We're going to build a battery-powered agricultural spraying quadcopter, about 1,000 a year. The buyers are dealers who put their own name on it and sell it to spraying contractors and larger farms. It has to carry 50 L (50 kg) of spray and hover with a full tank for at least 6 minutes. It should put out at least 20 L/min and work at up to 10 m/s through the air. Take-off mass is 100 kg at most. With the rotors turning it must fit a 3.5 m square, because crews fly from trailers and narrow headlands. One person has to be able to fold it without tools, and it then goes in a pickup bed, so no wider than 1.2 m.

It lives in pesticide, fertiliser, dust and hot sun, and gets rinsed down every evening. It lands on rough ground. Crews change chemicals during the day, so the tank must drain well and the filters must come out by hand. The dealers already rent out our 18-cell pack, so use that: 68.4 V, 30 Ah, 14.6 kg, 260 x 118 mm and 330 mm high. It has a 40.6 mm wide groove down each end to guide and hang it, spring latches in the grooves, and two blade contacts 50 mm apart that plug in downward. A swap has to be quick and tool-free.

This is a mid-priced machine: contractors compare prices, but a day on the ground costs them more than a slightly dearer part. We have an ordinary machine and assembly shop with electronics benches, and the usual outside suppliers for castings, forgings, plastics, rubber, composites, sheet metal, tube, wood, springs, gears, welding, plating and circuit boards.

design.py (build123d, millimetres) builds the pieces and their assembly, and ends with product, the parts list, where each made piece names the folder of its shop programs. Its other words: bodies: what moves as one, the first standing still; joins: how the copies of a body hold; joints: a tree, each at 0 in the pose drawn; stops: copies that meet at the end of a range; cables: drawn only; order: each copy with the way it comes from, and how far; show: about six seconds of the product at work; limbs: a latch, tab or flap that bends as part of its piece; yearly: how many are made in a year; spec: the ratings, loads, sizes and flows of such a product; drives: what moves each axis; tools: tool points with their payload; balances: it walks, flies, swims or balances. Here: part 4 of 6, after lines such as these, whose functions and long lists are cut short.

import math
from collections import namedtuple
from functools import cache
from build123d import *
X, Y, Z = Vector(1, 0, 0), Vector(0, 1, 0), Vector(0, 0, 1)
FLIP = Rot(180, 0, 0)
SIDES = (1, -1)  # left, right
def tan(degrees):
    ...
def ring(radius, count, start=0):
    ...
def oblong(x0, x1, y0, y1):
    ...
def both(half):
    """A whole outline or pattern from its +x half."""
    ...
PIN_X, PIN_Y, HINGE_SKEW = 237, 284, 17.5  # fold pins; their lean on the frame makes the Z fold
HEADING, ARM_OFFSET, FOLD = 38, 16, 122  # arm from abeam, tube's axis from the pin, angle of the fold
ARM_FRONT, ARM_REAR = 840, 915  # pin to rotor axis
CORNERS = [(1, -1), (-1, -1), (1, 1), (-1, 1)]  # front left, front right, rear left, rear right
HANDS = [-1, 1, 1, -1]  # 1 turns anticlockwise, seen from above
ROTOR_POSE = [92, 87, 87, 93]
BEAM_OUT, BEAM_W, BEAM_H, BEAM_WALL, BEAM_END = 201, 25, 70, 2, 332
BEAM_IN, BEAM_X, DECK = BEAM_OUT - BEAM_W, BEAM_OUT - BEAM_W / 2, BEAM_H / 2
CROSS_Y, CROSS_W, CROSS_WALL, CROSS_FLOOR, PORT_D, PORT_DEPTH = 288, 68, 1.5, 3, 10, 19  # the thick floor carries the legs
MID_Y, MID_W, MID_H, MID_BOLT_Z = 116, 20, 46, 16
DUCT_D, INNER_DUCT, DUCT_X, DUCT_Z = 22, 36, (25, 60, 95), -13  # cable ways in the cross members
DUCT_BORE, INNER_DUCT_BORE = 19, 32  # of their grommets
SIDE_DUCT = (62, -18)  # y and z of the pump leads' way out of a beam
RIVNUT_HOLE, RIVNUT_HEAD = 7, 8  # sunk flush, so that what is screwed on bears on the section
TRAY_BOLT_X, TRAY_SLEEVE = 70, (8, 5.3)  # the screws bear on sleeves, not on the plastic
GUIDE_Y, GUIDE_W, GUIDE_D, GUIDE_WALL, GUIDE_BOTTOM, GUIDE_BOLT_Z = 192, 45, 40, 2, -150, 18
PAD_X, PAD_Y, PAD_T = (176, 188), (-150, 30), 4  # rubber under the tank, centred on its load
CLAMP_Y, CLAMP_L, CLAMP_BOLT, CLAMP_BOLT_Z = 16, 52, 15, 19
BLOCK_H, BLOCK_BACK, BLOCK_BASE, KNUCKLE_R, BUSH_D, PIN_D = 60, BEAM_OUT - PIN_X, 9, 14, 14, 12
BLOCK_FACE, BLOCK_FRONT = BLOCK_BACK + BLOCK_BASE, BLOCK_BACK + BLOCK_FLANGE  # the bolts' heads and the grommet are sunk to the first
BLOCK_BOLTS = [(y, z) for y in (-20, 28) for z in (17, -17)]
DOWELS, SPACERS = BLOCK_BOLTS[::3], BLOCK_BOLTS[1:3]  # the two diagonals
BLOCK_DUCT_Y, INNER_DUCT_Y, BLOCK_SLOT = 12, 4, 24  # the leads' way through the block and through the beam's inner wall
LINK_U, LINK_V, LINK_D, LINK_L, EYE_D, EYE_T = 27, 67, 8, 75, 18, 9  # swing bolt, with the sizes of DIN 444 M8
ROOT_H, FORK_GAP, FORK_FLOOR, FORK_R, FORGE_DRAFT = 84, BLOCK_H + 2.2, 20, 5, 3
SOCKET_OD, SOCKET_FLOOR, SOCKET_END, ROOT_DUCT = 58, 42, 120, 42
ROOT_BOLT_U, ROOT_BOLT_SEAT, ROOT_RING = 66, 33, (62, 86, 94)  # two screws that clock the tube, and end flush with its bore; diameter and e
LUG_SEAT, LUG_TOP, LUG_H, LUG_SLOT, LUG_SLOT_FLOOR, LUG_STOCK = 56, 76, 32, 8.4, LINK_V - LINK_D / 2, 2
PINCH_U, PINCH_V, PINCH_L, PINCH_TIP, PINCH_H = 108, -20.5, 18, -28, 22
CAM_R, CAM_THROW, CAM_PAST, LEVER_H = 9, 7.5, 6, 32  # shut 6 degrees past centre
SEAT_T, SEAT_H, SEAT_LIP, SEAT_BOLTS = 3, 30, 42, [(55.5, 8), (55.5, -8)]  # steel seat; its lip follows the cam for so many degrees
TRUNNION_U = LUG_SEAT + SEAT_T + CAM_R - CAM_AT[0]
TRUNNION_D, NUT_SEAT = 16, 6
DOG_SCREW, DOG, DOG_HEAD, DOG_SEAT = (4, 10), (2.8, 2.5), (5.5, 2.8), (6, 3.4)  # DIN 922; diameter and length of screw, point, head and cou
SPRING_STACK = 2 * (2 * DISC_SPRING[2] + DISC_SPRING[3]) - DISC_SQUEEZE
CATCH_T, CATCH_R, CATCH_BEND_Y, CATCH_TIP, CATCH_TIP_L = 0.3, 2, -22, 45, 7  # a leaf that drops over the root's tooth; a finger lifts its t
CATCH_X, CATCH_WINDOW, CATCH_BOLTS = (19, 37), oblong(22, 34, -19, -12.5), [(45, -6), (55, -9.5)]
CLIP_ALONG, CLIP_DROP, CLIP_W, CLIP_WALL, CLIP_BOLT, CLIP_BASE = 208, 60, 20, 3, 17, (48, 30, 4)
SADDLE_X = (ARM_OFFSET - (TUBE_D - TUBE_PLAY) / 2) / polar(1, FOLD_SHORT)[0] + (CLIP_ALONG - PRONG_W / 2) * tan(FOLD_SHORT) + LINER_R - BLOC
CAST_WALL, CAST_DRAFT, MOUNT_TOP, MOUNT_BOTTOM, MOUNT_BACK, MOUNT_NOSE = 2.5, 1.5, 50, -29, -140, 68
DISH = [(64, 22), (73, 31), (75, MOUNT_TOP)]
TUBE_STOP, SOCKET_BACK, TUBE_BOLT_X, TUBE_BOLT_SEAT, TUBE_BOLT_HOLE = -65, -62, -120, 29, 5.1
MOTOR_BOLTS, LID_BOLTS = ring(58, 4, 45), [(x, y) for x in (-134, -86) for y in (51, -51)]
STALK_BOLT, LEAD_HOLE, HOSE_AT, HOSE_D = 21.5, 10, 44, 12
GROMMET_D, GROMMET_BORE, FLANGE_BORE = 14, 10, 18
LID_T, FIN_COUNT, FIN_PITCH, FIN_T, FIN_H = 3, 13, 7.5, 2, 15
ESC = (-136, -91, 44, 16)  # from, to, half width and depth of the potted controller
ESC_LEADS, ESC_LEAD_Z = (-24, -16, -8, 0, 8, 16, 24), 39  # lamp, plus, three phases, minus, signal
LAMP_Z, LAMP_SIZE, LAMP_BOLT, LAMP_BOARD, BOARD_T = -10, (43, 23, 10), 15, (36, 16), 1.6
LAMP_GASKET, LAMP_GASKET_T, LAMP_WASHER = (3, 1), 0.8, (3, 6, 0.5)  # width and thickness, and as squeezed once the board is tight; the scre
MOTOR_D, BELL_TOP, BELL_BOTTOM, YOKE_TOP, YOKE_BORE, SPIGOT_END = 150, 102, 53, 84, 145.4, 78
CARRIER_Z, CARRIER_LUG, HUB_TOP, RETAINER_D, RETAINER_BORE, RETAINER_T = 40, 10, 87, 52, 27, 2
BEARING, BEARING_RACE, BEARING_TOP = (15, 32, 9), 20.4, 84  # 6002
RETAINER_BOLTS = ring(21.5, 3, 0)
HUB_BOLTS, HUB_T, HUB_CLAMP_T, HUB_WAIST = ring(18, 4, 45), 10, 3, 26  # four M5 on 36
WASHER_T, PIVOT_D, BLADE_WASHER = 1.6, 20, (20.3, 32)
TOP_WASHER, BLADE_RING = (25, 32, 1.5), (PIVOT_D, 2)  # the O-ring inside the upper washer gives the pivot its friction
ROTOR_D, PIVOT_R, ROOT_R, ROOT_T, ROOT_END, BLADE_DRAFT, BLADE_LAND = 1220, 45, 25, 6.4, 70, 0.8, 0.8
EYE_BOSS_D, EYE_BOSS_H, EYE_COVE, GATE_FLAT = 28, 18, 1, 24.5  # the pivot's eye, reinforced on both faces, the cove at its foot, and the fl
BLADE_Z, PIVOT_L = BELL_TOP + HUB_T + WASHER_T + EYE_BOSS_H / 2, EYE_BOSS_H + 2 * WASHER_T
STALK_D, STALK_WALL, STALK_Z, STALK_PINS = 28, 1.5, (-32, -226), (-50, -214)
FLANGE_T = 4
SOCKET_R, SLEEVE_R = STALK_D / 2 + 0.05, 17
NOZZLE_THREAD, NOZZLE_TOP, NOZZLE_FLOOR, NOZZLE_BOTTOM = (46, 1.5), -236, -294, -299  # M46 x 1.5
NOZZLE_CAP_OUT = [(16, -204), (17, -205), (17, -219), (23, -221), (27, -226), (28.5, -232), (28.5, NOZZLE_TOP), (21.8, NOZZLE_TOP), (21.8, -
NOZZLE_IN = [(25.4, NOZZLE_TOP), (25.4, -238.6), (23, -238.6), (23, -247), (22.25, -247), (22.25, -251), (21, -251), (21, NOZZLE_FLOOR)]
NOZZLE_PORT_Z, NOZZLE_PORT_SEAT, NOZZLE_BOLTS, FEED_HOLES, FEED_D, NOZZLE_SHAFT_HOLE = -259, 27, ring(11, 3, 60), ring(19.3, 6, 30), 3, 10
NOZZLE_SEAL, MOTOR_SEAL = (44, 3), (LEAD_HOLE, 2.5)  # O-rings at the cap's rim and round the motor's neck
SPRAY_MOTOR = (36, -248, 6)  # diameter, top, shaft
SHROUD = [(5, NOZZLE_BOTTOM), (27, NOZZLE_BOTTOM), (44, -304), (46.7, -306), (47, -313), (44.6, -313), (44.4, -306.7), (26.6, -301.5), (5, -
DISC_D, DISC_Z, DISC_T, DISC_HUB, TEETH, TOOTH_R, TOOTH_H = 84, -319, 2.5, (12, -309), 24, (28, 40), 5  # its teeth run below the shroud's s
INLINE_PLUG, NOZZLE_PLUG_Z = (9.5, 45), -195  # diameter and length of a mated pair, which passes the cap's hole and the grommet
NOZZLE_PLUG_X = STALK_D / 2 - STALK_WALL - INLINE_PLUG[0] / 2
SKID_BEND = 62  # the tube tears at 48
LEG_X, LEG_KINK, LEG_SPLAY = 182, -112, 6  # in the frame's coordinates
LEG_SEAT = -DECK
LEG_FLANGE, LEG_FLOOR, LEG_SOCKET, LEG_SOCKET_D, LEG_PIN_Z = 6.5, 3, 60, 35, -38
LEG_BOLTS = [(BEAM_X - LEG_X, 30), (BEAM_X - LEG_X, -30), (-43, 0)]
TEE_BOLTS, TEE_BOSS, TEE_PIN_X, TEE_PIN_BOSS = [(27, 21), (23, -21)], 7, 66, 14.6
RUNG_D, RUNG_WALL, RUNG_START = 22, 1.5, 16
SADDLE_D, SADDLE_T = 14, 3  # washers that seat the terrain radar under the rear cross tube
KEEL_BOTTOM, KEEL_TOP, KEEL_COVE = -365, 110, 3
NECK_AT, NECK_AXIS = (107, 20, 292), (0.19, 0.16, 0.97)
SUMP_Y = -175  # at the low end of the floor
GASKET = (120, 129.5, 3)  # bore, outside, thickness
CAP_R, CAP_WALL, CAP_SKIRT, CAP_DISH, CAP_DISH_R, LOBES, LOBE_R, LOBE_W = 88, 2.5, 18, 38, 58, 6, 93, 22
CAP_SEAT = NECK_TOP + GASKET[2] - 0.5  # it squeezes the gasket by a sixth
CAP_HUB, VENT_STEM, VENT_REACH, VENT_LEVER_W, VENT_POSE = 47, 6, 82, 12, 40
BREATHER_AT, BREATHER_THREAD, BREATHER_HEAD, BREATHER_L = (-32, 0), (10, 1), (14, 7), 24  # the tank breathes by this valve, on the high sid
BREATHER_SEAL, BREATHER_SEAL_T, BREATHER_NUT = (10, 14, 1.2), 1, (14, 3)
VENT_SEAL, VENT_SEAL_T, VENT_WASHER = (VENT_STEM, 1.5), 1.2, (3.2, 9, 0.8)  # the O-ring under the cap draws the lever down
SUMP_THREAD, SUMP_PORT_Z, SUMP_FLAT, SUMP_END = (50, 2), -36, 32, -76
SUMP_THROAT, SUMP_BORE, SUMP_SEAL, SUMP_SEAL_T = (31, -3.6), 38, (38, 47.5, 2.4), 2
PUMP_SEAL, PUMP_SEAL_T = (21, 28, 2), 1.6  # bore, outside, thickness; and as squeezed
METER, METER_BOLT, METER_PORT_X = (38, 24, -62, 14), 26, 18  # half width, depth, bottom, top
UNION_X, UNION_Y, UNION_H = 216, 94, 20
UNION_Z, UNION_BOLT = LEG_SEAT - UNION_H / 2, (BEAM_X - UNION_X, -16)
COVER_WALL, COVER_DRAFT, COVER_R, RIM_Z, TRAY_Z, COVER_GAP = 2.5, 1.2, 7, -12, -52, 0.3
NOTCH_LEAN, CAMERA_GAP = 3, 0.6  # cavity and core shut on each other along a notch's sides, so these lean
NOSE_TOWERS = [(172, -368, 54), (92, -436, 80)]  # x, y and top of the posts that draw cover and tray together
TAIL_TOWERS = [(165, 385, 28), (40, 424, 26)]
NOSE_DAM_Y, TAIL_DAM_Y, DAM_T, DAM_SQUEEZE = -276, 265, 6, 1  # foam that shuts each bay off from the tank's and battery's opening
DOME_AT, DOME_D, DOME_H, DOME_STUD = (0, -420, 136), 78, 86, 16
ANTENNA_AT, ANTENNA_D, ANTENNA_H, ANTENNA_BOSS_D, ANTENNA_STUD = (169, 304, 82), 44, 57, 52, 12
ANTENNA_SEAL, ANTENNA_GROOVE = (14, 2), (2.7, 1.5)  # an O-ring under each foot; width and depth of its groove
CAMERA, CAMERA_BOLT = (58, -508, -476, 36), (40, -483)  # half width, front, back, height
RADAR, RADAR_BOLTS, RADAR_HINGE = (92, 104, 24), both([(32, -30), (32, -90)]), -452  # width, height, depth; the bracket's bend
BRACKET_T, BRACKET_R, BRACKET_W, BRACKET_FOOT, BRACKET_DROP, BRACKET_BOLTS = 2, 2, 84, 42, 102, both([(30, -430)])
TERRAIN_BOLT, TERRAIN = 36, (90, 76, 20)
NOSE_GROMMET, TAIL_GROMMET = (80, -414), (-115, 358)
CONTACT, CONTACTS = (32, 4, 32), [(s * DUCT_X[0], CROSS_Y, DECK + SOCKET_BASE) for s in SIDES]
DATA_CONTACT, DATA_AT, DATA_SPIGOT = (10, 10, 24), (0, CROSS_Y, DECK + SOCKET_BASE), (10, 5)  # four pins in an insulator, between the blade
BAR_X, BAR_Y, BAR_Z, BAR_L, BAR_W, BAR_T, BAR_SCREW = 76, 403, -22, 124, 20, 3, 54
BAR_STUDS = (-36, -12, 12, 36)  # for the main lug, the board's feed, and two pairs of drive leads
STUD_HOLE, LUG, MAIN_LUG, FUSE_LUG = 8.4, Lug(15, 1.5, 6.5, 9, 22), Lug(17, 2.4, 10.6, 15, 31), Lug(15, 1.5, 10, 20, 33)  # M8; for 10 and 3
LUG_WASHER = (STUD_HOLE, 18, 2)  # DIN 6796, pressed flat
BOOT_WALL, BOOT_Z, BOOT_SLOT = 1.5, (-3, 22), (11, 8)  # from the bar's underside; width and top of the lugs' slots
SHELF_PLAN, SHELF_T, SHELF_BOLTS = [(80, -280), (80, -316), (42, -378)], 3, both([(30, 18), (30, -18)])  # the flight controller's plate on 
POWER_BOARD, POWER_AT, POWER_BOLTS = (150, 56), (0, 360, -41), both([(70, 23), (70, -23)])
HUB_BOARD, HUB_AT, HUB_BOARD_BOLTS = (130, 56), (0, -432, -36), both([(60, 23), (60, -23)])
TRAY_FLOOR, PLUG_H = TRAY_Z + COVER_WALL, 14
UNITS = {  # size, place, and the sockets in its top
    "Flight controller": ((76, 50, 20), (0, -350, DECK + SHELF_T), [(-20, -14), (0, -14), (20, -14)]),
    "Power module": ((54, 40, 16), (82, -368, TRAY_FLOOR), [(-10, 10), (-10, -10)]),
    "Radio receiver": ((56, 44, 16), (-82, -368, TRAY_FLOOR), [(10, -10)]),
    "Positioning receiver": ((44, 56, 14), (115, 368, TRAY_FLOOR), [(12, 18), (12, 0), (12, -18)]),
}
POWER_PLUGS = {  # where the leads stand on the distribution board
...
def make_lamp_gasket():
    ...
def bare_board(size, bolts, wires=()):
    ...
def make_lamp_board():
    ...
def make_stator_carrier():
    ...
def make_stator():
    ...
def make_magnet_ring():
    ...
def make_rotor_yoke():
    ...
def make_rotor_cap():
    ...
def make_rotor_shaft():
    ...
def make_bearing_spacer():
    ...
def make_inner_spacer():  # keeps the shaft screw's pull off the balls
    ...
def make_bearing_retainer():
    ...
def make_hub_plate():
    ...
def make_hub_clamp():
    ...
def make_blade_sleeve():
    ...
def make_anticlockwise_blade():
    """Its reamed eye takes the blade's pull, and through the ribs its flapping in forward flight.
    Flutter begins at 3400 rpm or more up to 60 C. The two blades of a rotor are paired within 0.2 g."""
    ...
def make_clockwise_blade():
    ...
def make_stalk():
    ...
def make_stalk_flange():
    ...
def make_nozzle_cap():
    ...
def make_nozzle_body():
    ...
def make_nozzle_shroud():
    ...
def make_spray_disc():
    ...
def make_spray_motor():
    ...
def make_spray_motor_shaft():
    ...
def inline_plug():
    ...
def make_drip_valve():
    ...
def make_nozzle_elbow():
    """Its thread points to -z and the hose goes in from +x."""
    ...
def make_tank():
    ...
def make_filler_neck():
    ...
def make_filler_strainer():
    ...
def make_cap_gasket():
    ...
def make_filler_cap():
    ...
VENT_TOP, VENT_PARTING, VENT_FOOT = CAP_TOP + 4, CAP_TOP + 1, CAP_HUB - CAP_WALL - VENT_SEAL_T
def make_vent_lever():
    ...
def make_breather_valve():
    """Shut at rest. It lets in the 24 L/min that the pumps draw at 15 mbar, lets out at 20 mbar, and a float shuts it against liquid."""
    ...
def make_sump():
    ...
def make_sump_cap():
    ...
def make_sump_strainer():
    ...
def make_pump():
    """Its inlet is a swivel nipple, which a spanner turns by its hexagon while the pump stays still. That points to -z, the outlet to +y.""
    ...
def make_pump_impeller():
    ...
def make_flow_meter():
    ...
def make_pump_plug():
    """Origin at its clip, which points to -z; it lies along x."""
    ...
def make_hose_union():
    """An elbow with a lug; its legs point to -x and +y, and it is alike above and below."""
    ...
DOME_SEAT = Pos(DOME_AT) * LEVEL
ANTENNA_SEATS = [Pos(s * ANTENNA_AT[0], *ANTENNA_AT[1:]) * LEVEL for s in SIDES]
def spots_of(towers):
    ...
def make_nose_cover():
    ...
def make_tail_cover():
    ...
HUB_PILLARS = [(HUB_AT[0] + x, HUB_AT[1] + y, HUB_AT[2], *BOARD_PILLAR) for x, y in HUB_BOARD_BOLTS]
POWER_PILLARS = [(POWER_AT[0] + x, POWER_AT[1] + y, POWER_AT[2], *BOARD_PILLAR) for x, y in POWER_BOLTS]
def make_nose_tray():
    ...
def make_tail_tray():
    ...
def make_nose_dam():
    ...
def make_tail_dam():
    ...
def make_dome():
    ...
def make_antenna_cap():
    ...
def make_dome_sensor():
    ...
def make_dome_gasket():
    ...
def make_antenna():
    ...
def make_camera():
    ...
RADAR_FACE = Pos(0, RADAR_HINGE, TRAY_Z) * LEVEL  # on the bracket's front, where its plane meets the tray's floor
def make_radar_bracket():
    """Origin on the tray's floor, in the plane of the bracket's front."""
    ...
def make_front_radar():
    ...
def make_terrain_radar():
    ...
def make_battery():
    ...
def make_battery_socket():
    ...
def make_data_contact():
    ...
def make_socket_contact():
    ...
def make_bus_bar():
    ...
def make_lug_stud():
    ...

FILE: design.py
def boot_body(by=0):
    """The boot's outside, or the room in it, which grips the bar."""
    x, y = BAR_L / 2 + BOOT_WALL - 0.2, BAR_W / 2 + BOOT_WALL - 0.2
    with BuildPart() as body:
        extrude(outline(oblong(-x, x, -y, y), 3 + BOOT_WALL, by, BOOT_Z[0]), BOOT_Z[1] - BOOT_Z[0] + BOOT_WALL - by)
    return body.part


def boot_slots():
    with BuildPart() as slots:
        for x in BAR_STUDS:
            drafted(oblong(x - BOOT_SLOT[0] / 2, x + BOOT_SLOT[0] / 2, -BAR_W, 0), BOOT_SLOT[1], BOOT_Z[0], -NOTCH_LEAN)
    return slots.part


def make_bar_boot():
    with BuildPart() as boot:
        add(boot_body())
        add([boot_body(BOOT_WALL), boot_slots()], mode=Mode.SUBTRACT)
    return boot.part


def make_controller_shelf():
    x, y, _ = UNITS["Flight controller"][1]
    with BuildPart() as shelf:
        with BuildSketch():
            add(outline(both(SHELF_PLAN), 5))
            with Locations(*both([(TRAY_BOLT_X, -CROSS_Y)])):
                Circle(2.75, mode=Mode.SUBTRACT)
            with Locations(*((x + dx, y + dy) for dx, dy in SHELF_BOLTS)):
                Circle(1.7, mode=Mode.SUBTRACT)
        extrude(amount=SHELF_T)
    return shelf.part


def cable_lug(size):
    """Its barrel points to -y."""
    with BuildPart() as lug:
        rod(size.wide, 0, size.thick)
        brick(-0.4 * size.tube, 0.4 * size.tube, size.barrel - size.reach - 1, 0, 0, size.thick)
        with Locations(facing((0, 0, size.tube / 2 + 0.05), -Y)):
            rod(size.tube, size.reach - size.barrel, size.reach)
        rod(STUD_HOLE, 0, size.thick, Mode.SUBTRACT)
    return lug.part


def make_distribution_board():
    return bare_board(POWER_BOARD, POWER_BOLTS, [POWER_PLUGS["plus"], POWER_PLUGS["minus"]])


def make_hub_board():
    return bare_board(HUB_BOARD, HUB_BOARD_BOLTS)


def avionics_unit(name):
    """A sealed unit, with keyed sockets in its top."""
    (long, wide, high), _, sockets = UNITS[name]
    with BuildPart() as unit:
        extrude(outline(oblong(-long / 2, long / 2, -wide / 2, wide / 2), 4), high)
        chamfer(unit.faces().sort_by(Axis.Z)[-1].edges(), 1)
        with Locations(*((x, y, high) for x, y in sockets)):
            Box(12, 6, 8, mode=Mode.SUBTRACT)
        if name == "Flight controller":
            with Locations(*SHELF_BOLTS):
                rod(3, 0, 7, Mode.SUBTRACT)
    return unit.part


# ================================================================ standard parts
CAP_HEADS = {3: 5.5, 4: 7, 5: 8.5, 6: 10, 8: 13}
BUTTON_HEADS = {3: (5.7, 1.65), 4: (7.6, 2.2), 5: (9.5, 2.75), 6: (10.5, 3.3), 8: (14, 4.4)}
TAPPING_HEADS = {2.9: (5.5, 2.4), 3.5: (6.6, 2.9)}
LOCK_NUTS = {4: (7, 3.2, 5), 5: (8, 4.7, 6.2), 6: (10, 5.2, 7), 8: (13, 6.8, 9.2)}


def hexagon(flats, z=0):
    return outline(ring(flats / math.sqrt(3), 6), z=z)


@cache
def cap_screw(d, length):
    with BuildPart() as screw:
        spun([(0, -length), (0.4 * d, -length), (d / 2, 0.1 * d - length), (d / 2, 0), (CAP_HEADS[d] / 2, 0), (CAP_HEADS[d] / 2, 0.9 * d), (CAP_HEADS[d] / 2 - 0.1 * d, d), (0, d)])
        extrude(hexagon(0.8 * d, 0.45 * d), d, mode=Mode.SUBTRACT)
    return screw.part


@cache
def button_screw(d, length):
    head, high = BUTTON_HEADS[d]
    with BuildPart() as screw:
        spun([(0, -length), (0.4 * d, -length), (d / 2, 0.1 * d - length), (d / 2, 0), (head / 2, 0), (head / 2, 0.15 * high), (0.38 * head, 0.65 * high), (0.22 * head, high), (0, high)])
        extrude(hexagon(0.6 * d, 0.3 * high), d, mode=Mode.SUBTRACT)
    return screw.part


@cache
def tapping_screw(d, length):
    head, high = TAPPING_HEADS[d]
    with BuildPart() as screw:
        spun([(0, -length), (0.1 * d, -length), (d / 2, 0.8 * d - length), (d / 2, 0), (head / 2, 0), (head / 2, 0.55 * high), (0.33 * head, high), (0, high)])
        with Locations((0, 0, high)):
            with PolarLocations(0, 2, angular_range=180):
                Box(0.5 * head, 0.7, high, mode=Mode.SUBTRACT)
    return screw.part


def make_trunnion_screw():
    (d, length), (dog, dog_l), (head, high) = DOG_SCREW, DOG, DOG_HEAD
    with BuildPart() as screw:
        spun([(0, -length), (dog / 2, -length), (dog / 2, dog_l - length), (d / 2, dog_l - length + 0.5), (d / 2, 0), (head / 2, 0), (head / 2, high), (0, high)])
        with Locations((0, 0, high)):
            Box(head, 0.8, high, mode=Mode.SUBTRACT)
    return screw.part


@cache
def lock_nut(d):
    flats, body, high = LOCK_NUTS[d]
    with BuildPart() as nut:
        extrude(hexagon(flats), body)
        rod(flats - 0.6, body, high)
        rod(d, 0, high, Mode.SUBTRACT)
    return nut.part


def panel_nut(d, flats, high):
    with BuildPart() as nut:
        extrude(hexagon(flats), high)
        rod(d, 0, high, Mode.SUBTRACT)
    return nut.part


def make_rivet_nut():
    with BuildPart() as nut:
        spun([(2.8, 0), (RIVNUT_HEAD / 2, 0), (RIVNUT_HOLE / 2, (RIVNUT_HOLE - RIVNUT_HEAD) / 2), (RIVNUT_HOLE / 2, -11.5), (3.1, -11.9), (2.5, -11.9), (2.5, -6.4), (2.8, -6.4)])
    return nut.part


def make_hinge_bush():
    with BuildPart() as bush:
        spun([(PIN_D / 2 + 0.5, 1), (10, 1), (10, 0), (BUSH_D / 2 + 0.6, 0), (BUSH_D / 2, -0.6), (BUSH_D / 2, -10.4), (BUSH_D / 2 - 0.2, -11), (PIN_D / 2, -11), (PIN_D / 2, 0.5)])
    return bush.part


def make_link_pin():
    with BuildPart() as pin:
        rod(LINK_D, 0, BLOCK_H)
        chamfer(pin.edges().filter_by(GeomType.CIRCLE), 0.8)
    return pin.part


def make_bearing_inner():
    return tube(BEARING_RACE, BEARING[0], 0, BEARING[2])


def make_bearing_outer():
    with BuildPart() as bearing:
        add(tube(BEARING[1], BEARING[1] - 5, 0, BEARING[2]))
        add(tube(BEARING[1] - 4, BEARING_RACE + 0.06, 0.3, BEARING[2] - 0.3))
    return bearing.part


def washer(bore, d, thick):
    return tube(d, bore, 0, thick)


def o_ring(bore, cord):
    with BuildPart() as seal:
        Torus((bore + cord) / 2, cord / 2)
    return seal.part


def grommet(hole, bore, panel, lip=2):
    with BuildPart() as part:
        rod(hole, -panel, 0)
        rod(hole + 2 * lip, 0, 2)
        rod(hole + 2, -panel - 2, -panel)
        rod(bore, -panel - 2, 2, Mode.SUBTRACT)
    return part.part


# ================================================================ where the copies stand
def frame_at(x=0, y=0, z=0):
    return FRAME * Pos(x, y, z)


def axes(at, x, z):
    return Plane(origin=at, x_dir=x, z_dir=z).location


def each(places, *local):
    """Every local place on every place, place by place."""
    return [place * spot for place in places for spot in local]


def heads(spots, z, up=1):
    """Fasteners in a pattern at height z, heads up or down."""
    return [facing((x, y, z), Z * up) for x, y in spots]


def through_beam(spots, x):
    return [FRAME * facing((s * x, y, z), X * s) for s in SIDES for y, z in spots]


def drive_place(root, reach):
    along = way(root, 1, 0, 0)
    return axes(point(root, reach, ARM_OFFSET), along, along.cross(Z.cross(along)))


def tube_place(k):
    return DRIVES[k] * Pos(SOCKET_FLOOR - REACHES[k], 0, 0) * Rot(0, 90, 0)


def in_tube(k, u, across, up):
    """A place in arm k, its z along the tube: so far from the pin, and from the axis away from the pin and up."""
    return DRIVES[k] * facing((u - REACHES[k], CORNERS[k][0] * CORNERS[k][1] * across, up), X)


def tee_place(end, side):
    at, leg = TEE_POINTS[end], KINKS[end] - KNEE_POINTS[end]
    return axes((side * at.X, at.Y, at.Z), -X * side, (-X * side).cross(leg))


def foot_place(k, side):
    """The middle of the straight run that starts at corner k of a skid."""
    a, b, c, d = (Vector(side * p.X, p.Y, p.Z) for p in SKID_PATH[k - 1 : k + 3])
    run = (c - b).normalized()
    start, end = b + run * SKID_BEND * tan((b - a).get_angle(run) / 2), c - run * SKID_BEND * tan((d - c).get_angle(run) / 2)
    return axes((start + end) / 2, Z.cross(run), run)


REACHES = [ARM_FRONT, ARM_FRONT, ARM_REAR, ARM_REAR]
BLOCKS = [frame_at(x * PIN_X, y * PIN_Y) * Rot(-HINGE_SKEW, 0, 0) * axes((0, 0, 0), X * x, Z * x * y) for x, y in CORNERS]
ROOTS = each(BLOCKS, Rot(0, 0, HEADING))
UPRIGHT = [Pos() if x == y else FLIP for x, y in CORNERS]  # two hinges are the other two upside down
DRIVES = [drive_place(root, reach) for root, reach in zip(ROOTS, REACHES)]
ROTORS = [drive * Rot(0, 0, pose) for drive, pose in zip(DRIVES, ROTOR_POSE)]
PIVOTS = each(ROTORS, *(Rot(0, 0, a) * Pos(PIVOT_R, 0, 0) for a in (0, 180)))
NOZZLES, LATCHES, LAMPS = DRIVES[2:], each(ROOTS, Pos(TRUNNION_U, LINK_V, 0)), each(DRIVES, LAMP_FACE)
PINS = [root * up for root, up in zip(ROOTS, UPRIGHT)]
LINKS = each(ROOTS, Pos(LINK_U, LINK_V, 0))
TRUNNIONS = [latch * up for latch, up in zip(LATCHES, UPRIGHT)]
PINCHES = [root * Pos(PINCH_U, PINCH_V, 0) * up for root, up in zip(ROOTS, UPRIGHT)]
GUIDES = [frame_at(s * (BEAM_IN - GUIDE_W / 2), GUIDE_Y) * Rot(0, 0, 90 - 90 * s) for s in SIDES]
RUNG, RUNG_SEAT = Pos(0, TEE_POINTS[1].Y, TEE_POINTS[1].Z), RUNG_D / 2 + SADDLE_T  # the rear cross tube's middle, level
CLIPS = [block * axes((BLOCK_BACK, -CLIP_ALONG, -x * CLIP_DROP), X, -Y * x) for block, (x, _) in zip(BLOCKS, CORNERS)]
LEGS = [frame_at(x * LEG_X, y * CROSS_Y, LEG_SEAT) * Rot(0, 0, 90 - 90 * x) for x, y in CORNERS]
TEES = [tee_place(end, side) for end in (0, 1) for side in SIDES]
FEET = [foot_place(k, side) for side in SIDES for k in (3, 7)]
TANK_CLAMPS = [frame_at(s * BEAM_OUT, CLAMP_Y) * Rot(0, 0, 90 - 90 * s) for s in SIDES]
FILLER, SUMP = FRAME * axes(NECK_AT, Y.cross(Vector(NECK_AXIS)), NECK_AXIS), frame_at(0, SUMP_Y, KEEL_BOTTOM)
PUMPS = [SUMP * axes((s * (SUMP_FLAT + PUMP_SEAL_T), 0, SUMP_PORT_Z), -Z * s, X * s) for s in SIDES]
UNIONS = [frame_at(s * UNION_X, UNION_Y, UNION_Z) * Rot(0, 90 - 90 * s, 0) for s in SIDES]
ANTENNAS, BARS = each([FRAME], *ANTENNA_SEATS), [frame_at(s * BAR_X, BAR_Y, BAR_Z) for s in SIDES]
TRAY_BOLTS = [(s * TRAY_BOLT_X, end * CROSS_Y) for end in (-1, 1) for s in SIDES]
MAIN_STUDS, FEED_STUDS, *DRIVE_STUDS = ([frame_at(s * (BAR_X + x), BAR_Y, BAR_Z + BAR_T) for s in SIDES] for x in BAR_STUDS)  # on the bars' tops; plus, minus
DRIVE_STUDS = [stud for pair in DRIVE_STUDS for stud in pair]
LUG_TOPS = [*each(MAIN_STUDS, Pos(0, 0, MAIN_LUG.thick)), *each(FEED_STUDS, Pos(0, 0, LUG.thick)), *each(DRIVE_STUDS, Pos(0, 0, 2 * LUG.thick))]  # the drives' lugs lie back to back
BEARING_Z = (BEARING_TOP - BEARING[2], CARRIER_Z)

HUB_TOP_Z, PLAIN_T, WIDE_T = BELL_TOP + HUB_T, 1.6, 1.6  # M6 washers: plain, and wide

PLACES = {
    # frame
    "Left beam": [frame_at(BEAM_X)],
    "Right beam": [frame_at(-BEAM_X)],
    "Cross member": [frame_at(0, -CROSS_Y) * FLIP, frame_at(0, CROSS_Y)],
    "Middle member": [frame_at(0, MID_Y)],
    "Crush sleeve": through_beam(SLEEVES, BEAM_IN),
    "Hinge sleeve": each(BLOCKS, *(facing((BLOCK_BACK - BEAM_W, y, z), X) for y, z in DOWELS)),
    "Hinge spacer": each(BLOCKS, *(facing((BLOCK_BACK - BEAM_W, y, z), X) for y, z in SPACERS)),
    "Beam rivet nut": [place for s in SIDES for place in each([FRAME], *(facing((s * BEAM_OUT, y, z), X * s) for y, z in CLIP_BOLTS + CLAMP_BOLTS), *heads([(s * BEAM_X, y) for y in UNDER_BEAM], -DECK, -1))],
    "Cross rivet nut": each([FRAME], *heads([(x, end * CROSS_Y) for end in (-1, 1) for x in CROSS_NUTS], -DECK, -1), *heads(TRAY_BOLTS, DECK)),
    "Duct grommet": each([frame_at(0, -CROSS_Y) * FLIP, frame_at(0, CROSS_Y)], *(facing(hole.at, -Vector(hole.along)) for hole in CROSS_DUCTS[:-2])),
    "Beam grommet": each(through_beam([SIDE_DUCT], BEAM_IN), FLIP),
    "Beam plug": [FRAME * axes((x * BEAM_X, y * BEAM_END, 0), X, Y * y) for x in SIDES for y in SIDES],
    "Frame washer": through_beam(SLEEVES, BEAM_OUT),
    "Frame bolt": through_beam(SLEEVES, BEAM_OUT + PLAIN_T),
    "Battery guide": GUIDES,
    "Guide cap": GUIDES,
    "Guide nut": each(through_beam(GUIDE_BOLTS, BEAM_IN - GUIDE_WALL), FLIP),
    "Stowage clip": CLIPS,
    "Clip liner": each(CLIPS, Pos(SADDLE_X, CLIP_DROP, 0)),
    "Clip screw": each(CLIPS, *(facing((CLIP_BASE[2] - CLIP_BOLT * tan(0.6), 0, s * CLIP_BOLT), X) for s in SIDES)),
    # hinges and latches
    "Hinge block": BLOCKS,
    "Hinge bolt": each(BLOCKS, *(facing((BLOCK_FACE, y, z), X) for y, z in BLOCK_BOLTS)),
    "Hinge bush": each(BLOCKS, *(facing((0, 0, s * BLOCK_H / 2), Z * s) for s in SIDES)),
    "Hinge grommet": each(BLOCKS, facing((BLOCK_FACE, BLOCK_DUCT_Y, 0), X)),
    "Inner grommet": each(BLOCKS, facing((BLOCK_BACK - BEAM_W, INNER_DUCT_Y, 0), -X)),
    "Pin roller": BLOCKS,
    "Link pin": each(BLOCKS, Pos(*LINK_AT, -BLOCK_H / 2)),
    "Swing bolt": [link * up * axes((0, 0, 0), Z, X) for link, up in zip(LINKS, UPRIGHT)],
    "Trunnion": TRUNNIONS,
    "Trunnion screw": each(TRUNNIONS, Pos(0, 0, LEVER_H / 2 - DOG_SEAT[1])),
    "Latch spring": each(LATCHES, facing((NUT_SEAT, 0, 0), X)),
    "Latch nut": each(LATCHES, facing((NUT_SEAT + SPRING_STACK, 0, 0), X)),
    "Latch lever": LATCHES,
    "Latch catch": each(LATCHES, Pos(0, 0, LEVER_H / 2)),
    "Catch screw": each(LATCHES, *heads(CATCH_BOLTS, LEVER_H / 2 + CATCH_T)),
    "Latch seat": ROOTS,
    "Seat screw": each(ROOTS, *(facing((LUG_SEAT + SEAT_T, v, z), X) for v, z in SEAT_BOLTS)),
    "Arm root": ROOTS,
    "Hinge pin": each(PINS, Pos(0, 0, ROOT_H / 2)),
    "Pin washer": each(PINS, Pos(0, 0, -ROOT_H / 2) * FLIP),
    "Pin screw": each(PINS, Pos(0, 0, -ROOT_H / 2 - WIDE_T) * FLIP),
    "Pinch bolt": each(PINCHES, Pos(0, 0, PINCH_H / 2)),
    "Pinch nut": each(PINCHES, Pos(0, 0, -PINCH_H / 2) * FLIP),
    "Root bolt": each(ROOTS, *(facing((ROOT_BOLT_U, ARM_OFFSET, s * ROOT_BOLT_SEAT), Z * s) for s in SIDES)),
    # arms
    "Front tube": [tube_place(0)],
    "Front right tube": [tube_place(1)],
    "Rear tube": [tube_place(2)],
    "Rear right tube": [tube_place(3)],
    "Lead bung": each(DRIVES, Plane.YZ.offset(BUNG_X).location),
    "Arm power plug": [in_tube(k, ARM_PLUG_U, *ARM_PLUGS[pole]) for k in range(4) for pole in ("plus", "minus")],
    "Arm signal plug": [in_tube(k, ARM_PLUG_U, *ARM_PLUGS["signal"]) for k in range(4)],
    "Arm nozzle plug": [in_tube(k, ARM_PLUG_U, *ARM_PLUGS["nozzle"]) for k in (2, 3)],
    "Motor mount": DRIVES,
    "Tube bolt": each(DRIVES, facing((TUBE_BOLT_X, TUBE_BOLT_SEAT, 0), Y)),
    "Tube nut": each(DRIVES, facing((TUBE_BOLT_X, -TUBE_BOLT_SEAT, 0), -Y)),
    "Controller lid": DRIVES,
    "Speed controller": DRIVES,
    "Power plug": each(DRIVES, *(facing((ESC[1], y, ESC_LEAD_Z), X) for y in ESC_LEADS[1:-1])),
    "Signal plug": each(DRIVES, *(facing((ESC[1], y, ESC_LEAD_Z), X) for y in (ESC_LEADS[0], ESC_LEADS[-1]))),
    "Lid screw": each(DRIVES, *heads(LID_BOLTS, MOUNT_TOP + LID_T)),
    "Lamp board": LAMPS,
    "Lamp lens": LAMPS,
    "Lamp gasket": LAMPS,
    "Lamp washer": each(LAMPS, *heads(both([(LAMP_BOLT, 0)]), LAMP_SIZE[2])),
    "Lamp screw": each(LAMPS, *heads(both([(LAMP_BOLT, 0)]), LAMP_SIZE[2] + LAMP_WASHER[2])),
    # motors
    "Stator carrier": DRIVES,
    "Stator": DRIVES,
    "Motor screw": each(DRIVES, *heads(MOTOR_BOLTS, DISH[0][1], -1)),
    "Bearing outer": each(DRIVES, *(Pos(0, 0, z) for z in BEARING_Z)),
    "Bearing inner": each(DRIVES, *(Pos(0, 0, z) for z in BEARING_Z)),
    "Bearing spacer": DRIVES,
    "Inner spacer": DRIVES,
    "Bearing retainer": each(DRIVES, Pos(0, 0, CARRIER_Z - RETAINER_T)),
    "Retainer screw": each(DRIVES, *heads(RETAINER_BOLTS, CARRIER_Z - RETAINER_T, -1)),
    "Rotor cap": ROTORS,
    "Rotor yoke": ROTORS,
    "Magnet ring": ROTORS,
    "Rotor shaft": ROTORS,
    "Shaft washer": each(ROTORS, Pos(0, 0, CARRIER_Z) * FLIP),
    "Shaft screw": each(ROTORS, Pos(0, 0, CARRIER_Z - WIDE_T) * FLIP),
    # hubs and blades
    "Hub plate": each(ROTORS, Pos(0, 0, BELL_TOP)),
    "Hub screw": each(ROTORS, *heads(HUB_BOLTS, HUB_TOP_Z)),
    "Blade sleeve": each(PIVOTS, Pos(0, 0, HUB_TOP_Z)),
    "Blade washer": each(PIVOTS, Pos(0, 0, HUB_TOP_Z)),
    "Blade top washer": each(PIVOTS, Pos(0, 0, BLADE_Z + EYE_BOSS_H / 2)),
    "Blade ring": each(PIVOTS, Pos(0, 0, BLADE_Z + (EYE_BOSS_H + WASHER_T) / 2)),
    "Anticlockwise blade": each([pivot for k, pivot in enumerate(PIVOTS) if HANDS[k // 2] > 0], Pos(0, 0, BLADE_Z)),
    "Clockwise blade": each([pivot for k, pivot in enumerate(PIVOTS) if HANDS[k // 2] < 0], Pos(0, 0, BLADE_Z)),
    "Hub clamp": each(ROTORS, Pos(0, 0, HUB_TOP_Z + PIVOT_L)),
    "Blade bolt": each(PIVOTS, Pos(0, 0, HUB_TOP_Z + PIVOT_L + HUB_CLAMP_T)),
    # nozzles
    "Stalk flange": NOZZLES,
    "Flange screw": each(NOZZLES, *heads(both([(STALK_BOLT, 0)]), MOUNT_BOTTOM - FLANGE_T, -1)),
    "Stalk": NOZZLES,
    "Stalk bolt": each(NOZZLES, *(facing((0, SLEEVE_R, z), Y) for z in STALK_PINS)),
    "Stalk nut": each(NOZZLES, *(facing((0, -SLEEVE_R, z), -Y) for z in STALK_PINS)),
    "Drip valve": NOZZLES,
    "Nozzle plug": each(NOZZLES, Pos(NOZZLE_PLUG_X, 0, NOZZLE_PLUG_Z)),
    "Nozzle cap": NOZZLES,
    "Nozzle seal": each(NOZZLES, Pos(0, 0, (NOZZLE_TOP + NOZZLE_IN[1][1]) / 2)),
    "Nozzle body": NOZZLES,
    "Nozzle elbow": each(NOZZLES, axes((NOZZLE_PORT_SEAT, 0, NOZZLE_PORT_Z), Z, X)),
    "Spray motor": NOZZLES,
    "Spray motor shaft": NOZZLES,
    "Motor seal": each(NOZZLES, Pos(0, 0, (SPRAY_MOTOR[1] + NOZZLE_CAP_OUT[-1][1]) / 2)),
    "Nozzle shroud": NOZZLES,
    "Shroud screw": each(NOZZLES, *heads(NOZZLE_BOLTS, SHROUD[-1][1], -1)),
    "Spray disc": NOZZLES,
    "Disc screw": each(NOZZLES, Pos(0, 0, DISC_Z - DISC_T) * FLIP),
    # landing gear
    "Leg socket": LEGS,
    "Socket screw": each(LEGS, *heads(LEG_BOLTS, -LEG_FLANGE, -1)),
    "Left skid": [Pos()],
    "Right skid": [Pos()],
    "Leg bolt": each(LEGS, facing((LEG_FLAT, 0, LEG_PIN_Z), X)),
    "Leg nut": each(LEGS, facing((-LEG_FLAT, 0, LEG_PIN_Z), -X)),
    "Tee half": TEES,
    "Tee other half": TEES,
    "Tee screw": [tee * facing((x, y, s * TEE_BOSS), Z * s) for tee, s in zip(TEES, SIDES * 2) for x, y in TEE_BOLTS],
    "Tee bolt": [tee * facing((TEE_PIN_X, 0, s * TEE_PIN_BOSS), Z * s) for tee, s in zip(TEES, SIDES * 2)],
    "Tee nut": [tee * facing((x, y, -s * z), -Z * s) for tee, s in zip(TEES, SIDES * 2) for x, y, z in [*((*spot, TEE_BOSS) for spot in TEE_BOLTS), (TEE_PIN_X, 0, TEE_PIN_BOSS)]],
    "Front cross tube": [TEES[0] * Pos(TEE_POINTS[0].X, 0, 0)],
    "Rear cross tube": [TEES[2] * Pos(TEE_POINTS[1].X, 0, 0)],
    "Foot": FEET,
    "Foot tie": FEET,
    # tank and pumps
    "Tank pad": [frame_at(s * sum(PAD_X) / 2, sum(PAD_Y) / 2, DECK) for s in SIDES],
    "Tank": [FRAME],
    "Tank clamp": TANK_CLAMPS,
    "Clamp liner": TANK_CLAMPS,
    "Clamp screw": each(TANK_CLAMPS, *(facing(hole.at, X) for hole in CLAMP_HOLES)),
    "Filler neck": [FILLER],
    "Filler strainer": [FILLER],
    "Cap gasket": [FILLER * Pos(0, 0, CAP_SEAT - GASKET[2])],
    "Filler cap": [FILLER],
    "Vent lever": [FILLER * Rot(0, 0, VENT_POSE)],
    "Vent seal": [FILLER * Pos(0, 0, VENT_FOOT + VENT_SEAL_T / 2)],
    "Vent washer": [FILLER * Pos(0, 0, VENT_FOOT) * FLIP],
    "Vent screw": [FILLER * Pos(0, 0, VENT_FOOT - VENT_WASHER[2]) * FLIP],
    "Breather seal": [FILLER * Pos(*BREATHER_AT, CAP_DISH)],
    "Breather valve": [FILLER * Pos(*BREATHER_AT, CAP_DISH + BREATHER_SEAL_T)],
    "Breather nut": [FILLER * Pos(*BREATHER_AT, CAP_DISH - CAP_WALL) * FLIP],
    "Sump": [SUMP],
    "Sump strainer": [SUMP],
    "Sump seal": [SUMP * Pos(0, 0, SUMP_END - SUMP_SEAL_T)],
    "Sump cap": [SUMP],
    "Pump seal": each(PUMPS, Pos(0, 0, -PUMP_SEAL_T)),
    "Pump": PUMPS,
    "Pump impeller": PUMPS,
    "Flow meter": [frame_at(0, MID_Y - MID_W / 2)],
    "Meter screw": [FRAME * facing((s * METER_BOLT, MID_Y - MID_W / 2 + CROSS_WALL, 0), Y) for s in SIDES],
    "Meter plug": [FRAME * facing((-METER[0], MID_Y - MID_W / 2 - METER[1] / 2, METER_SOCKET_Z), -X)],
    "Pump plug": [FRAME * axes((x, MID_Y - MID_W / 2, z), X, -Y) for x, z in both([PUMP_PLUG_AT])],
    "Hose union": UNIONS,
    "Union screw": each([FRAME], *heads(both([(BEAM_X, UNION_Y + UNION_BOLT[1])]), LEG_SEAT - UNION_H, -1)),
    # covers and sensors
    "Nose tray": [FRAME],
    "Tail tray": [FRAME],
    "Tray sleeve": each([FRAME], *heads(TRAY_BOLTS, TRAY_Z)),
    "Tray washer": each([FRAME], *heads(TRAY_BOLTS, TRAY_Z, -1)),
    "Tray screw": each([FRAME], *heads(TRAY_BOLTS, TRAY_Z - 1, -1)),
    "Nose dam": [FRAME * axes((0, NOSE_DAM_Y + DAM_T / 2, DECK), X, -Y)],
    "Tail dam": [FRAME * axes((0, TAIL_DAM_Y + s * DAM_T / 2, DECK), X * s, -Y * s) for s in SIDES],
    "Nose cover": [FRAME],
    "Tail cover": [FRAME],
    "Cover screw": [FRAME * facing((x, y, top - COVER_WALL), -Z) for x, y, top in spots_of(NOSE_TOWERS + TAIL_TOWERS)],
    "Grommet": [frame_at(*spot, TRAY_FLOOR) for spot in (NOSE_GROMMET, TAIL_GROMMET)] + each(NOZZLES, Pos(0, 0, MOUNT_BOTTOM + CAST_WALL)),
    "Dome sensor": [FRAME * DOME_SEAT],
    "Dome": [FRAME * DOME_SEAT],
    "Dome gasket": [FRAME * DOME_SEAT],
    "Dome nut": [FRAME * DOME_SEAT * Pos(0, 0, -COVER_WALL) * FLIP],
    "Antenna": ANTENNAS,
    "Antenna cap": ANTENNAS,
    "Antenna seal": each(ANTENNAS, Pos(0, 0, ANTENNA_GROOVE[1] / 2)),
    "Antenna nut": each(ANTENNAS, Pos(0, 0, -COVER_WALL) * FLIP),
    "Camera": [FRAME],
    "Camera screw": each([FRAME], *heads(both([CAMERA_BOLT]), RIM_Z - COVER_WALL, -1)),
    "Radar bracket": [frame_at(0, RADAR_HINGE, TRAY_Z)],
    "Bracket screw": each([FRAME], *heads(BRACKET_BOLTS, TRAY_Z - BRACKET_T, -1)),
    "Bracket nut": each([FRAME], *heads(BRACKET_BOLTS, TRAY_FLOOR)),
    "Front radar": [FRAME * RADAR_FACE],
    "Radar screw": [FRAME * RADAR_FACE * facing((x, BRACKET_T, z), Y) for x, z in RADAR_BOLTS],
    "Terrain radar": [RUNG * Pos(0, 0, -RUNG_SEAT)],
    "Saddle washer": [RUNG * Pos(s * TERRAIN_BOLT, 0, 0) * turn for turn in (Pos(), FLIP) for s in SIDES],
    "Terrain screw": each([RUNG], *heads(both([(TERRAIN_BOLT, 0)]), RUNG_SEAT)),
    # supply and avionics
    "Battery": [FRAME],
    "Battery socket": [FRAME],
    "Socket contact": [frame_at(*spot) for spot in CONTACTS],
    "Data contact": [frame_at(*DATA_AT)],
    "Battery socket screw": each([FRAME], *heads(TRAY_BOLTS[2:], DECK + 4)),
    "Bus bar": BARS,
    "Bar screw": each(BARS, *heads(both([(BAR_SCREW, 0)]), BAR_T)),
    "Main lug": MAIN_STUDS,
    "Feed fuse": FEED_STUDS[:1],
    "Cable lug": [FEED_STUDS[1], *each(DRIVE_STUDS, Pos(0, 0, LUG.thick) * Rot(0, 180, 0)), *each(DRIVE_STUDS, Pos(0, 0, LUG.thick))],
    "Lug stud": each(BARS, *(Pos(x, 0, 0) for x in BAR_STUDS)),
    "Lug washer": LUG_TOPS,
    "Lug nut": each(LUG_TOPS, Pos(0, 0, LUG_WASHER[2])),
    "Bar boot": BARS,
    "Hose grommet": each(NOZZLES, Pos(HOSE_AT, 0, MOUNT_BOTTOM + CAST_WALL)),
    "Distribution board": [frame_at(*POWER_AT)],
    "Hub board": [frame_at(*HUB_AT)],
    "Board screw": [frame_at(x, y, z + BOARD_T) for x, y, z, *_ in HUB_PILLARS + POWER_PILLARS],
    "Controller shelf": [frame_at(z=DECK)],
    "Shelf screw": each([FRAME], *heads(TRAY_BOLTS[:2], DECK + SHELF_T)),
    "Controller screw": each([frame_at(*UNITS["Flight controller"][1])], *heads(SHELF_BOLTS, -SHELF_T, -1)),
    **{name: [frame_at(*spot)] for name, (_, spot, _) in UNITS.items()},
}


def copies(name, piece):
    return [place * piece for place in PLACES[name]]


if __name__ == "__main__":
    assembly = Compound(children=[
        *copies("Left beam", make_left_beam()),  # Left beam
        *copies("Right beam", make_right_beam()),  # Right beam
        *copies("Cross member", make_cross_member()),  # Cross member
        *copies("Middle member", make_middle_member()),  # Middle member
        *copies("Crush sleeve", make_crush_sleeve()),  # Crush sleeve
        *copies("Hinge sleeve", make_hinge_sleeve()),  # Hinge sleeve
        *copies("Hinge spacer", make_hinge_spacer()),  # Hinge spacer
        *copies("Beam rivet nut", make_rivet_nut()),  # Beam rivet nut
        *copies("Cross rivet nut", make_rivet_nut()),  # Cross rivet nut
        *copies("Duct grommet", grommet(DUCT_D, DUCT_BORE, CROSS_WALL)),  # Duct grommet
        *copies("Beam grommet", grommet(DUCT_D, DUCT_BORE, BEAM_WALL)),  # Beam grommet
        *copies("Beam plug", make_beam_plug()),  # Beam plug
        *copies("Frame washer", washer(6.4, 12, PLAIN_T)),  # Frame washer
        *copies("Frame bolt", cap_screw(6, 40)),  # Frame bolt
        *copies("Battery guide", make_battery_guide()),  # Battery guide
        *copies("Guide cap", make_guide_cap()),  # Guide cap
        *copies("Guide nut", lock_nut(6)),  # Guide nut
        *copies("Stowage clip", make_stowage_clip()),  # Stowage clip
        *copies("Clip liner", make_clip_liner()),  # Clip liner
        *copies("Clip screw", cap_screw(5, 16)),  # Clip screw
        *copies("Hinge block", make_hinge_block()),  # Hinge block
        *copies("Hinge bolt", cap_screw(6, 50)),  # Hinge bolt
        *copies("Hinge bush", make_hinge_bush()),  # Hinge bush
        *copies("Hinge grommet", grommet(DUCT_D, DUCT_BORE, BLOCK_BASE + BEAM_WALL, 0.8)),  # Hinge grommet
        *copies("Inner grommet", grommet(INNER_DUCT, INNER_DUCT_BORE, BEAM_WALL)),  # Inner grommet
        *copies("Pin roller", make_pin_roller()),  # Pin roller
        *copies("Link pin", make_link_pin()),  # Link pin
        *copies("Swing bolt", make_swing_bolt()),  # Swing bolt
        *copies("Trunnion", make_trunnion()),  # Trunnion
        *copies("Trunnion screw", make_trunnion_screw()),  # Trunnion screw
        *copies("Latch nut", lock_nut(8)),  # Latch nut
        *copies("Latch lever", make_latch_lever()),  # Latch lever
        *copies("Latch spring", make_latch_spring()),  # Latch spring
        *copies("Latch catch", make_latch_catch()),  # Latch catch
        *copies("Catch screw", button_screw(3, 6)),  # Catch screw
        *copies("Latch seat", make_latch_seat()),  # Latch seat
        *copies("Seat screw", button_screw(4, 12)),  # Seat screw
        *copies("Arm root", make_arm_root()),  # Arm root
        *copies("Hinge pin", make_hinge_pin()),  # Hinge pin
        *copies("Pin washer", washer(6.4, 18, WIDE_T)),  # Pin washer
        *copies("Pin screw", cap_screw(6, 12)),  # Pin screw
        *copies("Pinch bolt", cap_screw(5, 30)),  # Pinch bolt
        *copies("Pinch nut", lock_nut(5)),  # Pinch nut
        *copies("Root bolt", cap_screw(5, 10)),  # Root bolt
        *copies("Front tube", make_front_tube()),  # Front tube
        *copies("Front right tube", make_front_right_tube()),  # Front right tube
        *copies("Rear tube", make_rear_tube()),  # Rear tube
        *copies("Rear right tube", make_rear_right_tube()),  # Rear right tube
        *copies("Lead bung", make_lead_bung()),  # Lead bung
        *copies("Arm power plug", inline_plug()),  # Arm power plug
        *copies("Arm signal plug", inline_plug()),  # Arm signal plug
        *copies("Arm nozzle plug", inline_plug()),  # Arm nozzle plug
        *copies("Motor mount", make_motor_mount()),  # Motor mount
        *copies("Tube bolt", cap_screw(5, 65)),  # Tube bolt
        *copies("Tube nut", lock_nut(5)),  # Tube nut
        *copies("Controller lid", make_controller_lid()),  # Controller lid
        *copies("Speed controller", make_speed_controller()),  # Speed controller
        *copies("Power plug", make_lead_plug()),  # Power plug
        *copies("Signal plug", make_lead_plug()),  # Signal plug
        *copies("Lid screw", cap_screw(3, 10)),  # Lid screw
        *copies("Lamp board", make_lamp_board()),  # Lamp board
        *copies("Lamp lens", make_lamp_lens()),  # Lamp lens
        *copies("Lamp gasket", make_lamp_gasket()),  # Lamp gasket
        *copies("Lamp washer", washer(*LAMP_WASHER)),  # Lamp washer
        *copies("Lamp screw", button_screw(3, 16)),  # Lamp screw
        *copies("Stator carrier", make_stator_carrier()),  # Stator carrier
        *copies("Stator", make_stator()),  # Stator
        *copies("Motor screw", cap_screw(5, 30)),  # Motor screw
        *copies("Bearing outer", make_bearing_outer()),  # Bearing outer
        *copies("Bearing inner", make_bearing_inner()),  # Bearing inner

        *copies("Bearing spacer", make_bearing_spacer()),  # Bearing spacer
        *copies("Inner spacer", make_inner_spacer()),  # Inner spacer
        *copies("Bearing retainer", make_bearing_retainer()),  # Bearing retainer
        *copies("Retainer screw", cap_screw(3, 8)),  # Retainer screw
        *copies("Rotor cap", make_rotor_cap()),  # Rotor cap
        *copies("Rotor yoke", make_rotor_yoke()),  # Rotor yoke
        *copies("Magnet ring", make_magnet_ring()),  # Magnet ring
        *copies("Rotor shaft", make_rotor_shaft()),  # Rotor shaft
        *copies("Shaft washer", washer(6.4, 18, WIDE_T)),  # Shaft washer
        *copies("Shaft screw", cap_screw(6, 12)),  # Shaft screw
        *copies("Hub plate", make_hub_plate()),  # Hub plate
        *copies("Hub screw", cap_screw(5, 20)),  # Hub screw
        *copies("Blade sleeve", make_blade_sleeve()),  # Blade sleeve
        *copies("Blade washer", washer(*BLADE_WASHER, WASHER_T)),  # Blade washer
        *copies("Blade top washer", washer(*TOP_WASHER)),  # Blade top washer
        *copies("Blade ring", o_ring(*BLADE_RING)),  # Blade ring
        *copies("Anticlockwise blade", make_anticlockwise_blade()),  # Anticlockwise blade
        *copies("Clockwise blade", make_clockwise_blade()),  # Clockwise blade
        *copies("Hub clamp", make_hub_clamp()),  # Hub clamp
        *copies("Blade bolt", button_screw(8, 35)),  # Blade bolt
        *copies("Stalk flange", make_stalk_flange()),  # Stalk flange
        *copies("Flange screw", cap_screw(4, 12)),  # Flange screw
        *copies("Stalk", make_stalk()),  # Stalk
        *copies("Stalk bolt", cap_screw(4, 40)),  # Stalk bolt
        *copies("Stalk nut", lock_nut(4)),  # Stalk nut
        *copies("Drip valve", make_drip_valve()),  # Drip valve
        *copies("Nozzle plug", inline_plug()),  # Nozzle plug
        *copies("Nozzle cap", make_nozzle_cap()),  # Nozzle cap
        *copies("Nozzle seal", o_ring(*NOZZLE_SEAL)),  # Nozzle seal
        *copies("Nozzle body", make_nozzle_body()),  # Nozzle body
        *copies("Nozzle elbow", make_nozzle_elbow()),  # Nozzle elbow
        *copies("Spray motor", make_spray_motor()),  # Spray motor
        *copies("Spray motor shaft", make_spray_motor_shaft()),  # Spray motor shaft
        *copies("Motor seal", o_ring(*MOTOR_SEAL)),  # Motor seal
        *copies("Nozzle shroud", make_nozzle_shroud()),  # Nozzle shroud
        *copies("Shroud screw", cap_screw(3, 12)),  # Shroud screw
        *copies("Spray disc", make_spray_disc()),  # Spray disc
        *copies("Disc screw", cap_screw(3, 8)),  # Disc screw
        *copies("Leg socket", make_leg_socket()),  # Leg socket
        *copies("Socket screw", cap_screw(5, 20)),  # Socket screw
        *copies("Left skid", make_left_skid()),  # Left skid
        *copies("Right skid", make_right_skid()),  # Right skid
        *copies("Leg bolt", cap_screw(5, 40)),  # Leg bolt
        *copies("Leg nut", lock_nut(5)),  # Leg nut
        *copies("Tee half", make_tee_half()),  # Tee half
        *copies("Tee other half", make_tee_other_half()),  # Tee other half
        *copies("Tee screw", cap_screw(4, 20)),  # Tee screw
        *copies("Tee bolt", cap_screw(4, 35)),  # Tee bolt
        *copies("Tee nut", lock_nut(4)),  # Tee nut
        *copies("Front cross tube", make_front_cross_tube()),  # Front cross tube
        *copies("Rear cross tube", make_rear_cross_tube()),  # Rear cross tube
        *copies("Foot", make_foot()),  # Foot
        *copies("Foot tie", make_foot_tie()),  # Foot tie
        *copies("Tank pad", make_tank_pad()),  # Tank pad
        *copies("Tank", make_tank()),  # Tank
        *copies("Tank clamp", make_tank_clamp()),  # Tank clamp
        *copies("Clamp liner", make_clamp_liner()),  # Clamp liner
        *copies("Clamp screw", cap_screw(5, 16)),  # Clamp screw
        *copies("Filler neck", make_filler_neck()),  # Filler neck
        *copies("Filler strainer", make_filler_strainer()),  # Filler strainer
        *copies("Cap gasket", make_cap_gasket()),  # Cap gasket
        *copies("Filler cap", make_filler_cap()),  # Filler cap
        *copies("Vent lever", make_vent_lever()),  # Vent lever
        *copies("Vent seal", o_ring(*VENT_SEAL)),  # Vent seal
        *copies("Vent washer", washer(*VENT_WASHER)),  # Vent washer
        *copies("Vent screw", tapping_screw(2.9, 9.5)),  # Vent screw
        *copies("Breather seal", washer(*BREATHER_SEAL)),  # Breather seal
        *copies("Breather valve", make_breather_valve()),  # Breather valve
        *copies("Breather nut", panel_nut(BREATHER_THREAD[0], *BREATHER_NUT)),  # Breather nut
        *copies("Sump", make_sump()),  # Sump
        *copies("Sump strainer", make_sump_strainer()),  # Sump strainer
        *copies("Sump seal", washer(*SUMP_SEAL)),  # Sump seal
        *copies("Sump cap", make_sump_cap()),  # Sump cap
        *copies("Pump seal", washer(*PUMP_SEAL)),  # Pump seal
        *copies("Pump", make_pump()),  # Pump
        *copies("Pump impeller", make_pump_impeller()),  # Pump impeller
        *copies("Flow meter", make_flow_meter()),  # Flow meter
        *copies("Meter screw", cap_screw(4, 10)),  # Meter screw
        *copies("Meter plug", make_lead_plug()),  # Meter plug
        *copies("Pump plug", make_pump_plug()),  # Pump plug
        *copies("Hose union", make_hose_union()),  # Hose union
        *copies("Union screw", cap_screw(5, 35)),  # Union screw
        *copies("Nose tray", make_nose_tray()),  # Nose tray
        *copies("Tail tray", make_tail_tray()),  # Tail tray
        *copies("Tray screw", cap_screw(5, 30)),  # Tray screw
        *copies("Tray sleeve", tube(*TRAY_SLEEVE, 0, LEG_SEAT - TRAY_Z)),  # Tray sleeve
        *copies("Tray washer", washer(5.3, 10, 1)),  # Tray washer
        *copies("Nose dam", make_nose_dam()),  # Nose dam
        *copies("Tail dam", make_tail_dam()),  # Tail dam
        *copies("Nose cover", make_nose_cover()),  # Nose cover
        *copies("Tail cover", make_tail_cover()),  # Tail cover
        *copies("Cover screw", tapping_screw(3.5, 13)),  # Cover screw
        *copies("Grommet", grommet(GROMMET_D, GROMMET_BORE, COVER_WALL)),  # Grommet
        *copies("Dome sensor", make_dome_sensor()),  # Dome sensor
        *copies("Dome", make_dome()),  # Dome
        *copies("Dome gasket", make_dome_gasket()),  # Dome gasket
        *copies("Dome nut", panel_nut(DOME_STUD, 19, 2.5)),  # Dome nut
        *copies("Antenna", make_antenna()),  # Antenna
        *copies("Antenna cap", make_antenna_cap()),  # Antenna cap
        *copies("Antenna seal", o_ring(*ANTENNA_SEAL)),  # Antenna seal
        *copies("Antenna nut", panel_nut(ANTENNA_STUD, 17, 4)),  # Antenna nut
        *copies("Camera", make_camera()),  # Camera
        *copies("Camera screw", cap_screw(3, 8)),  # Camera screw
        *copies("Radar bracket", make_radar_bracket()),  # Radar bracket
        *copies("Bracket screw", cap_screw(4, 12)),  # Bracket screw
        *copies("Bracket nut", lock_nut(4)),  # Bracket nut
        *copies("Front radar", make_front_radar()),  # Front radar
        *copies("Radar screw", cap_screw(4, 10)),  # Radar screw
        *copies("Terrain radar", make_terrain_radar()),  # Terrain radar
        *copies("Saddle washer", make_saddle_washer()),  # Saddle washer
        *copies("Terrain screw", cap_screw(4, 35)),  # Terrain screw
        *copies("Battery", make_battery()),  # Battery
        *copies("Battery socket", make_battery_socket()),  # Battery socket
        *copies("Socket contact", make_socket_contact()),  # Socket contact
        *copies("Data contact", make_data_contact()),  # Data contact
        *copies("Battery socket screw", cap_screw(5, 16)),  # Battery socket screw
        *copies("Bus bar", make_bus_bar()),  # Bus bar
        *copies("Bar screw", tapping_screw(3.5, 13)),  # Bar screw
        *copies("Main lug", cable_lug(MAIN_LUG)),  # Main lug
        *copies("Cable lug", cable_lug(LUG)),  # Cable lug
        *copies("Feed fuse", cable_lug(FUSE_LUG)),  # Feed fuse
        *copies("Lug stud", make_lug_stud()),  # Lug stud
        *copies("Lug washer", washer(*LUG_WASHER)),  # Lug washer
        *copies("Lug nut", lock_nut(8)),  # Lug nut
        *copies("Bar boot", make_bar_boot()),  # Bar boot
        *copies("Hose grommet", grommet(HOSE_D + 4, HOSE_D + 0.5, CAST_WALL)),  # Hose grommet
        *copies("Distribution board", make_distribution_board()),  # Distribution board
        *copies("Hub board", make_hub_board()),  # Hub board
        *copies("Board screw", tapping_screw(2.9, 9.5)),  # Board screw
        *copies("Controller shelf", make_controller_shelf()),  # Controller shelf
        *copies("Shelf screw", cap_screw(5, 16)),  # Shelf screw
        *copies("Controller screw", cap_screw(3, 8)),  # Controller screw
        *copies("Flight controller", avionics_unit("Flight controller")),  # Flight controller
        *copies("Power module", avionics_unit("Power module")),  # Power module
        *copies("Radio receiver", avionics_unit("Radio receiver")),  # Radio receiver
        *copies("Positioning receiver", avionics_unit("Positioning receiver")),  # Positioning receiver
    ])


# ================================================================ pieces
ANODISED, BLACK, GREY, WHITE, BARE = "#141416 anodised", "#141416 paint", "#697180 plastic", "#eeeeee plastic", "aluminium"
MOULDED_BLACK, RUBBER = "#131315 plastic", "black rubber"
MADE = {  # material and finish
    ("aluminium 6061-T6", ANODISED): ["Left beam", "Right beam", "Battery guide", "Arm root", "Latch lever", "Tank clamp", "Hub plate", "Hub clamp", "Stalk", "Stalk flange", "Nozzle cap", "Nozzle body", "Front cross tube", "Rear cross tube", "Left skid", "Right skid"],
    ("aluminium 7075-T73", ANODISED): ["Hinge block"],
    ("aluminium 6061-T6", BARE): ["Crush sleeve", "Hinge sleeve", "Hinge spacer", "Bearing spacer", "Inner spacer", "Bearing retainer"],
    ("aluminium 6063-T6", ANODISED): ["Cross member", "Middle member", "Controller lid"],
    ("aluminium 5052-H32", ANODISED): ["Radar bracket", "Controller shelf"],
    ("aluminium A380", BLACK): ["Motor mount", "Stator carrier", "Rotor cap", "Leg socket"],
    ("stainless steel 303", "stainless steel"): ["Swing bolt", "Trunnion", "Rotor shaft", "Blade sleeve"],
    ("stainless steel 420", "stainless steel"): ["Hinge pin", "Latch seat"],
    ("stainless spring steel 301", "blackened steel"): ["Latch catch"],
    ("mild steel S235", BLACK): ["Rotor yoke"],
    ("copper", "tin"): ["Bus bar"],
    ("PPS-GF40", MOULDED_BLACK): ["Anticlockwise blade", "Clockwise blade"],
    ("PA6-GF30", MOULDED_BLACK): ["Stowage clip", "Tee half", "Tee other half", "Nozzle shroud", "Spray disc", "Vent lever", "Guide cap"],
    ("ASA", GREY): ["Nose cover", "Tail cover", "Nose tray", "Tail tray", "Dome", "Antenna cap"],
    ("HDPE", WHITE): ["Tank", "Filler neck"],
    ("HDPE", MOULDED_BLACK): ["Sump", "Sump cap", "Pin roller"],
    ("PP", MOULDED_BLACK): ["Filler cap"],
    ("PC", "#55586a plastic"): ["Lamp lens"],
    ("rubber EPDM", RUBBER): ["Clip liner", "Foot", "Tank pad", "Cap gasket", "Clamp liner", "Bar boot", "Lamp gasket", "Lead bung"],
    ("foam", RUBBER): ["Nose dam", "Tail dam", "Dome gasket"],  # closed-cell EPDM
    ("FR4", "green plastic"): ["Lamp board", "Hub board", "Distribution board"],
}
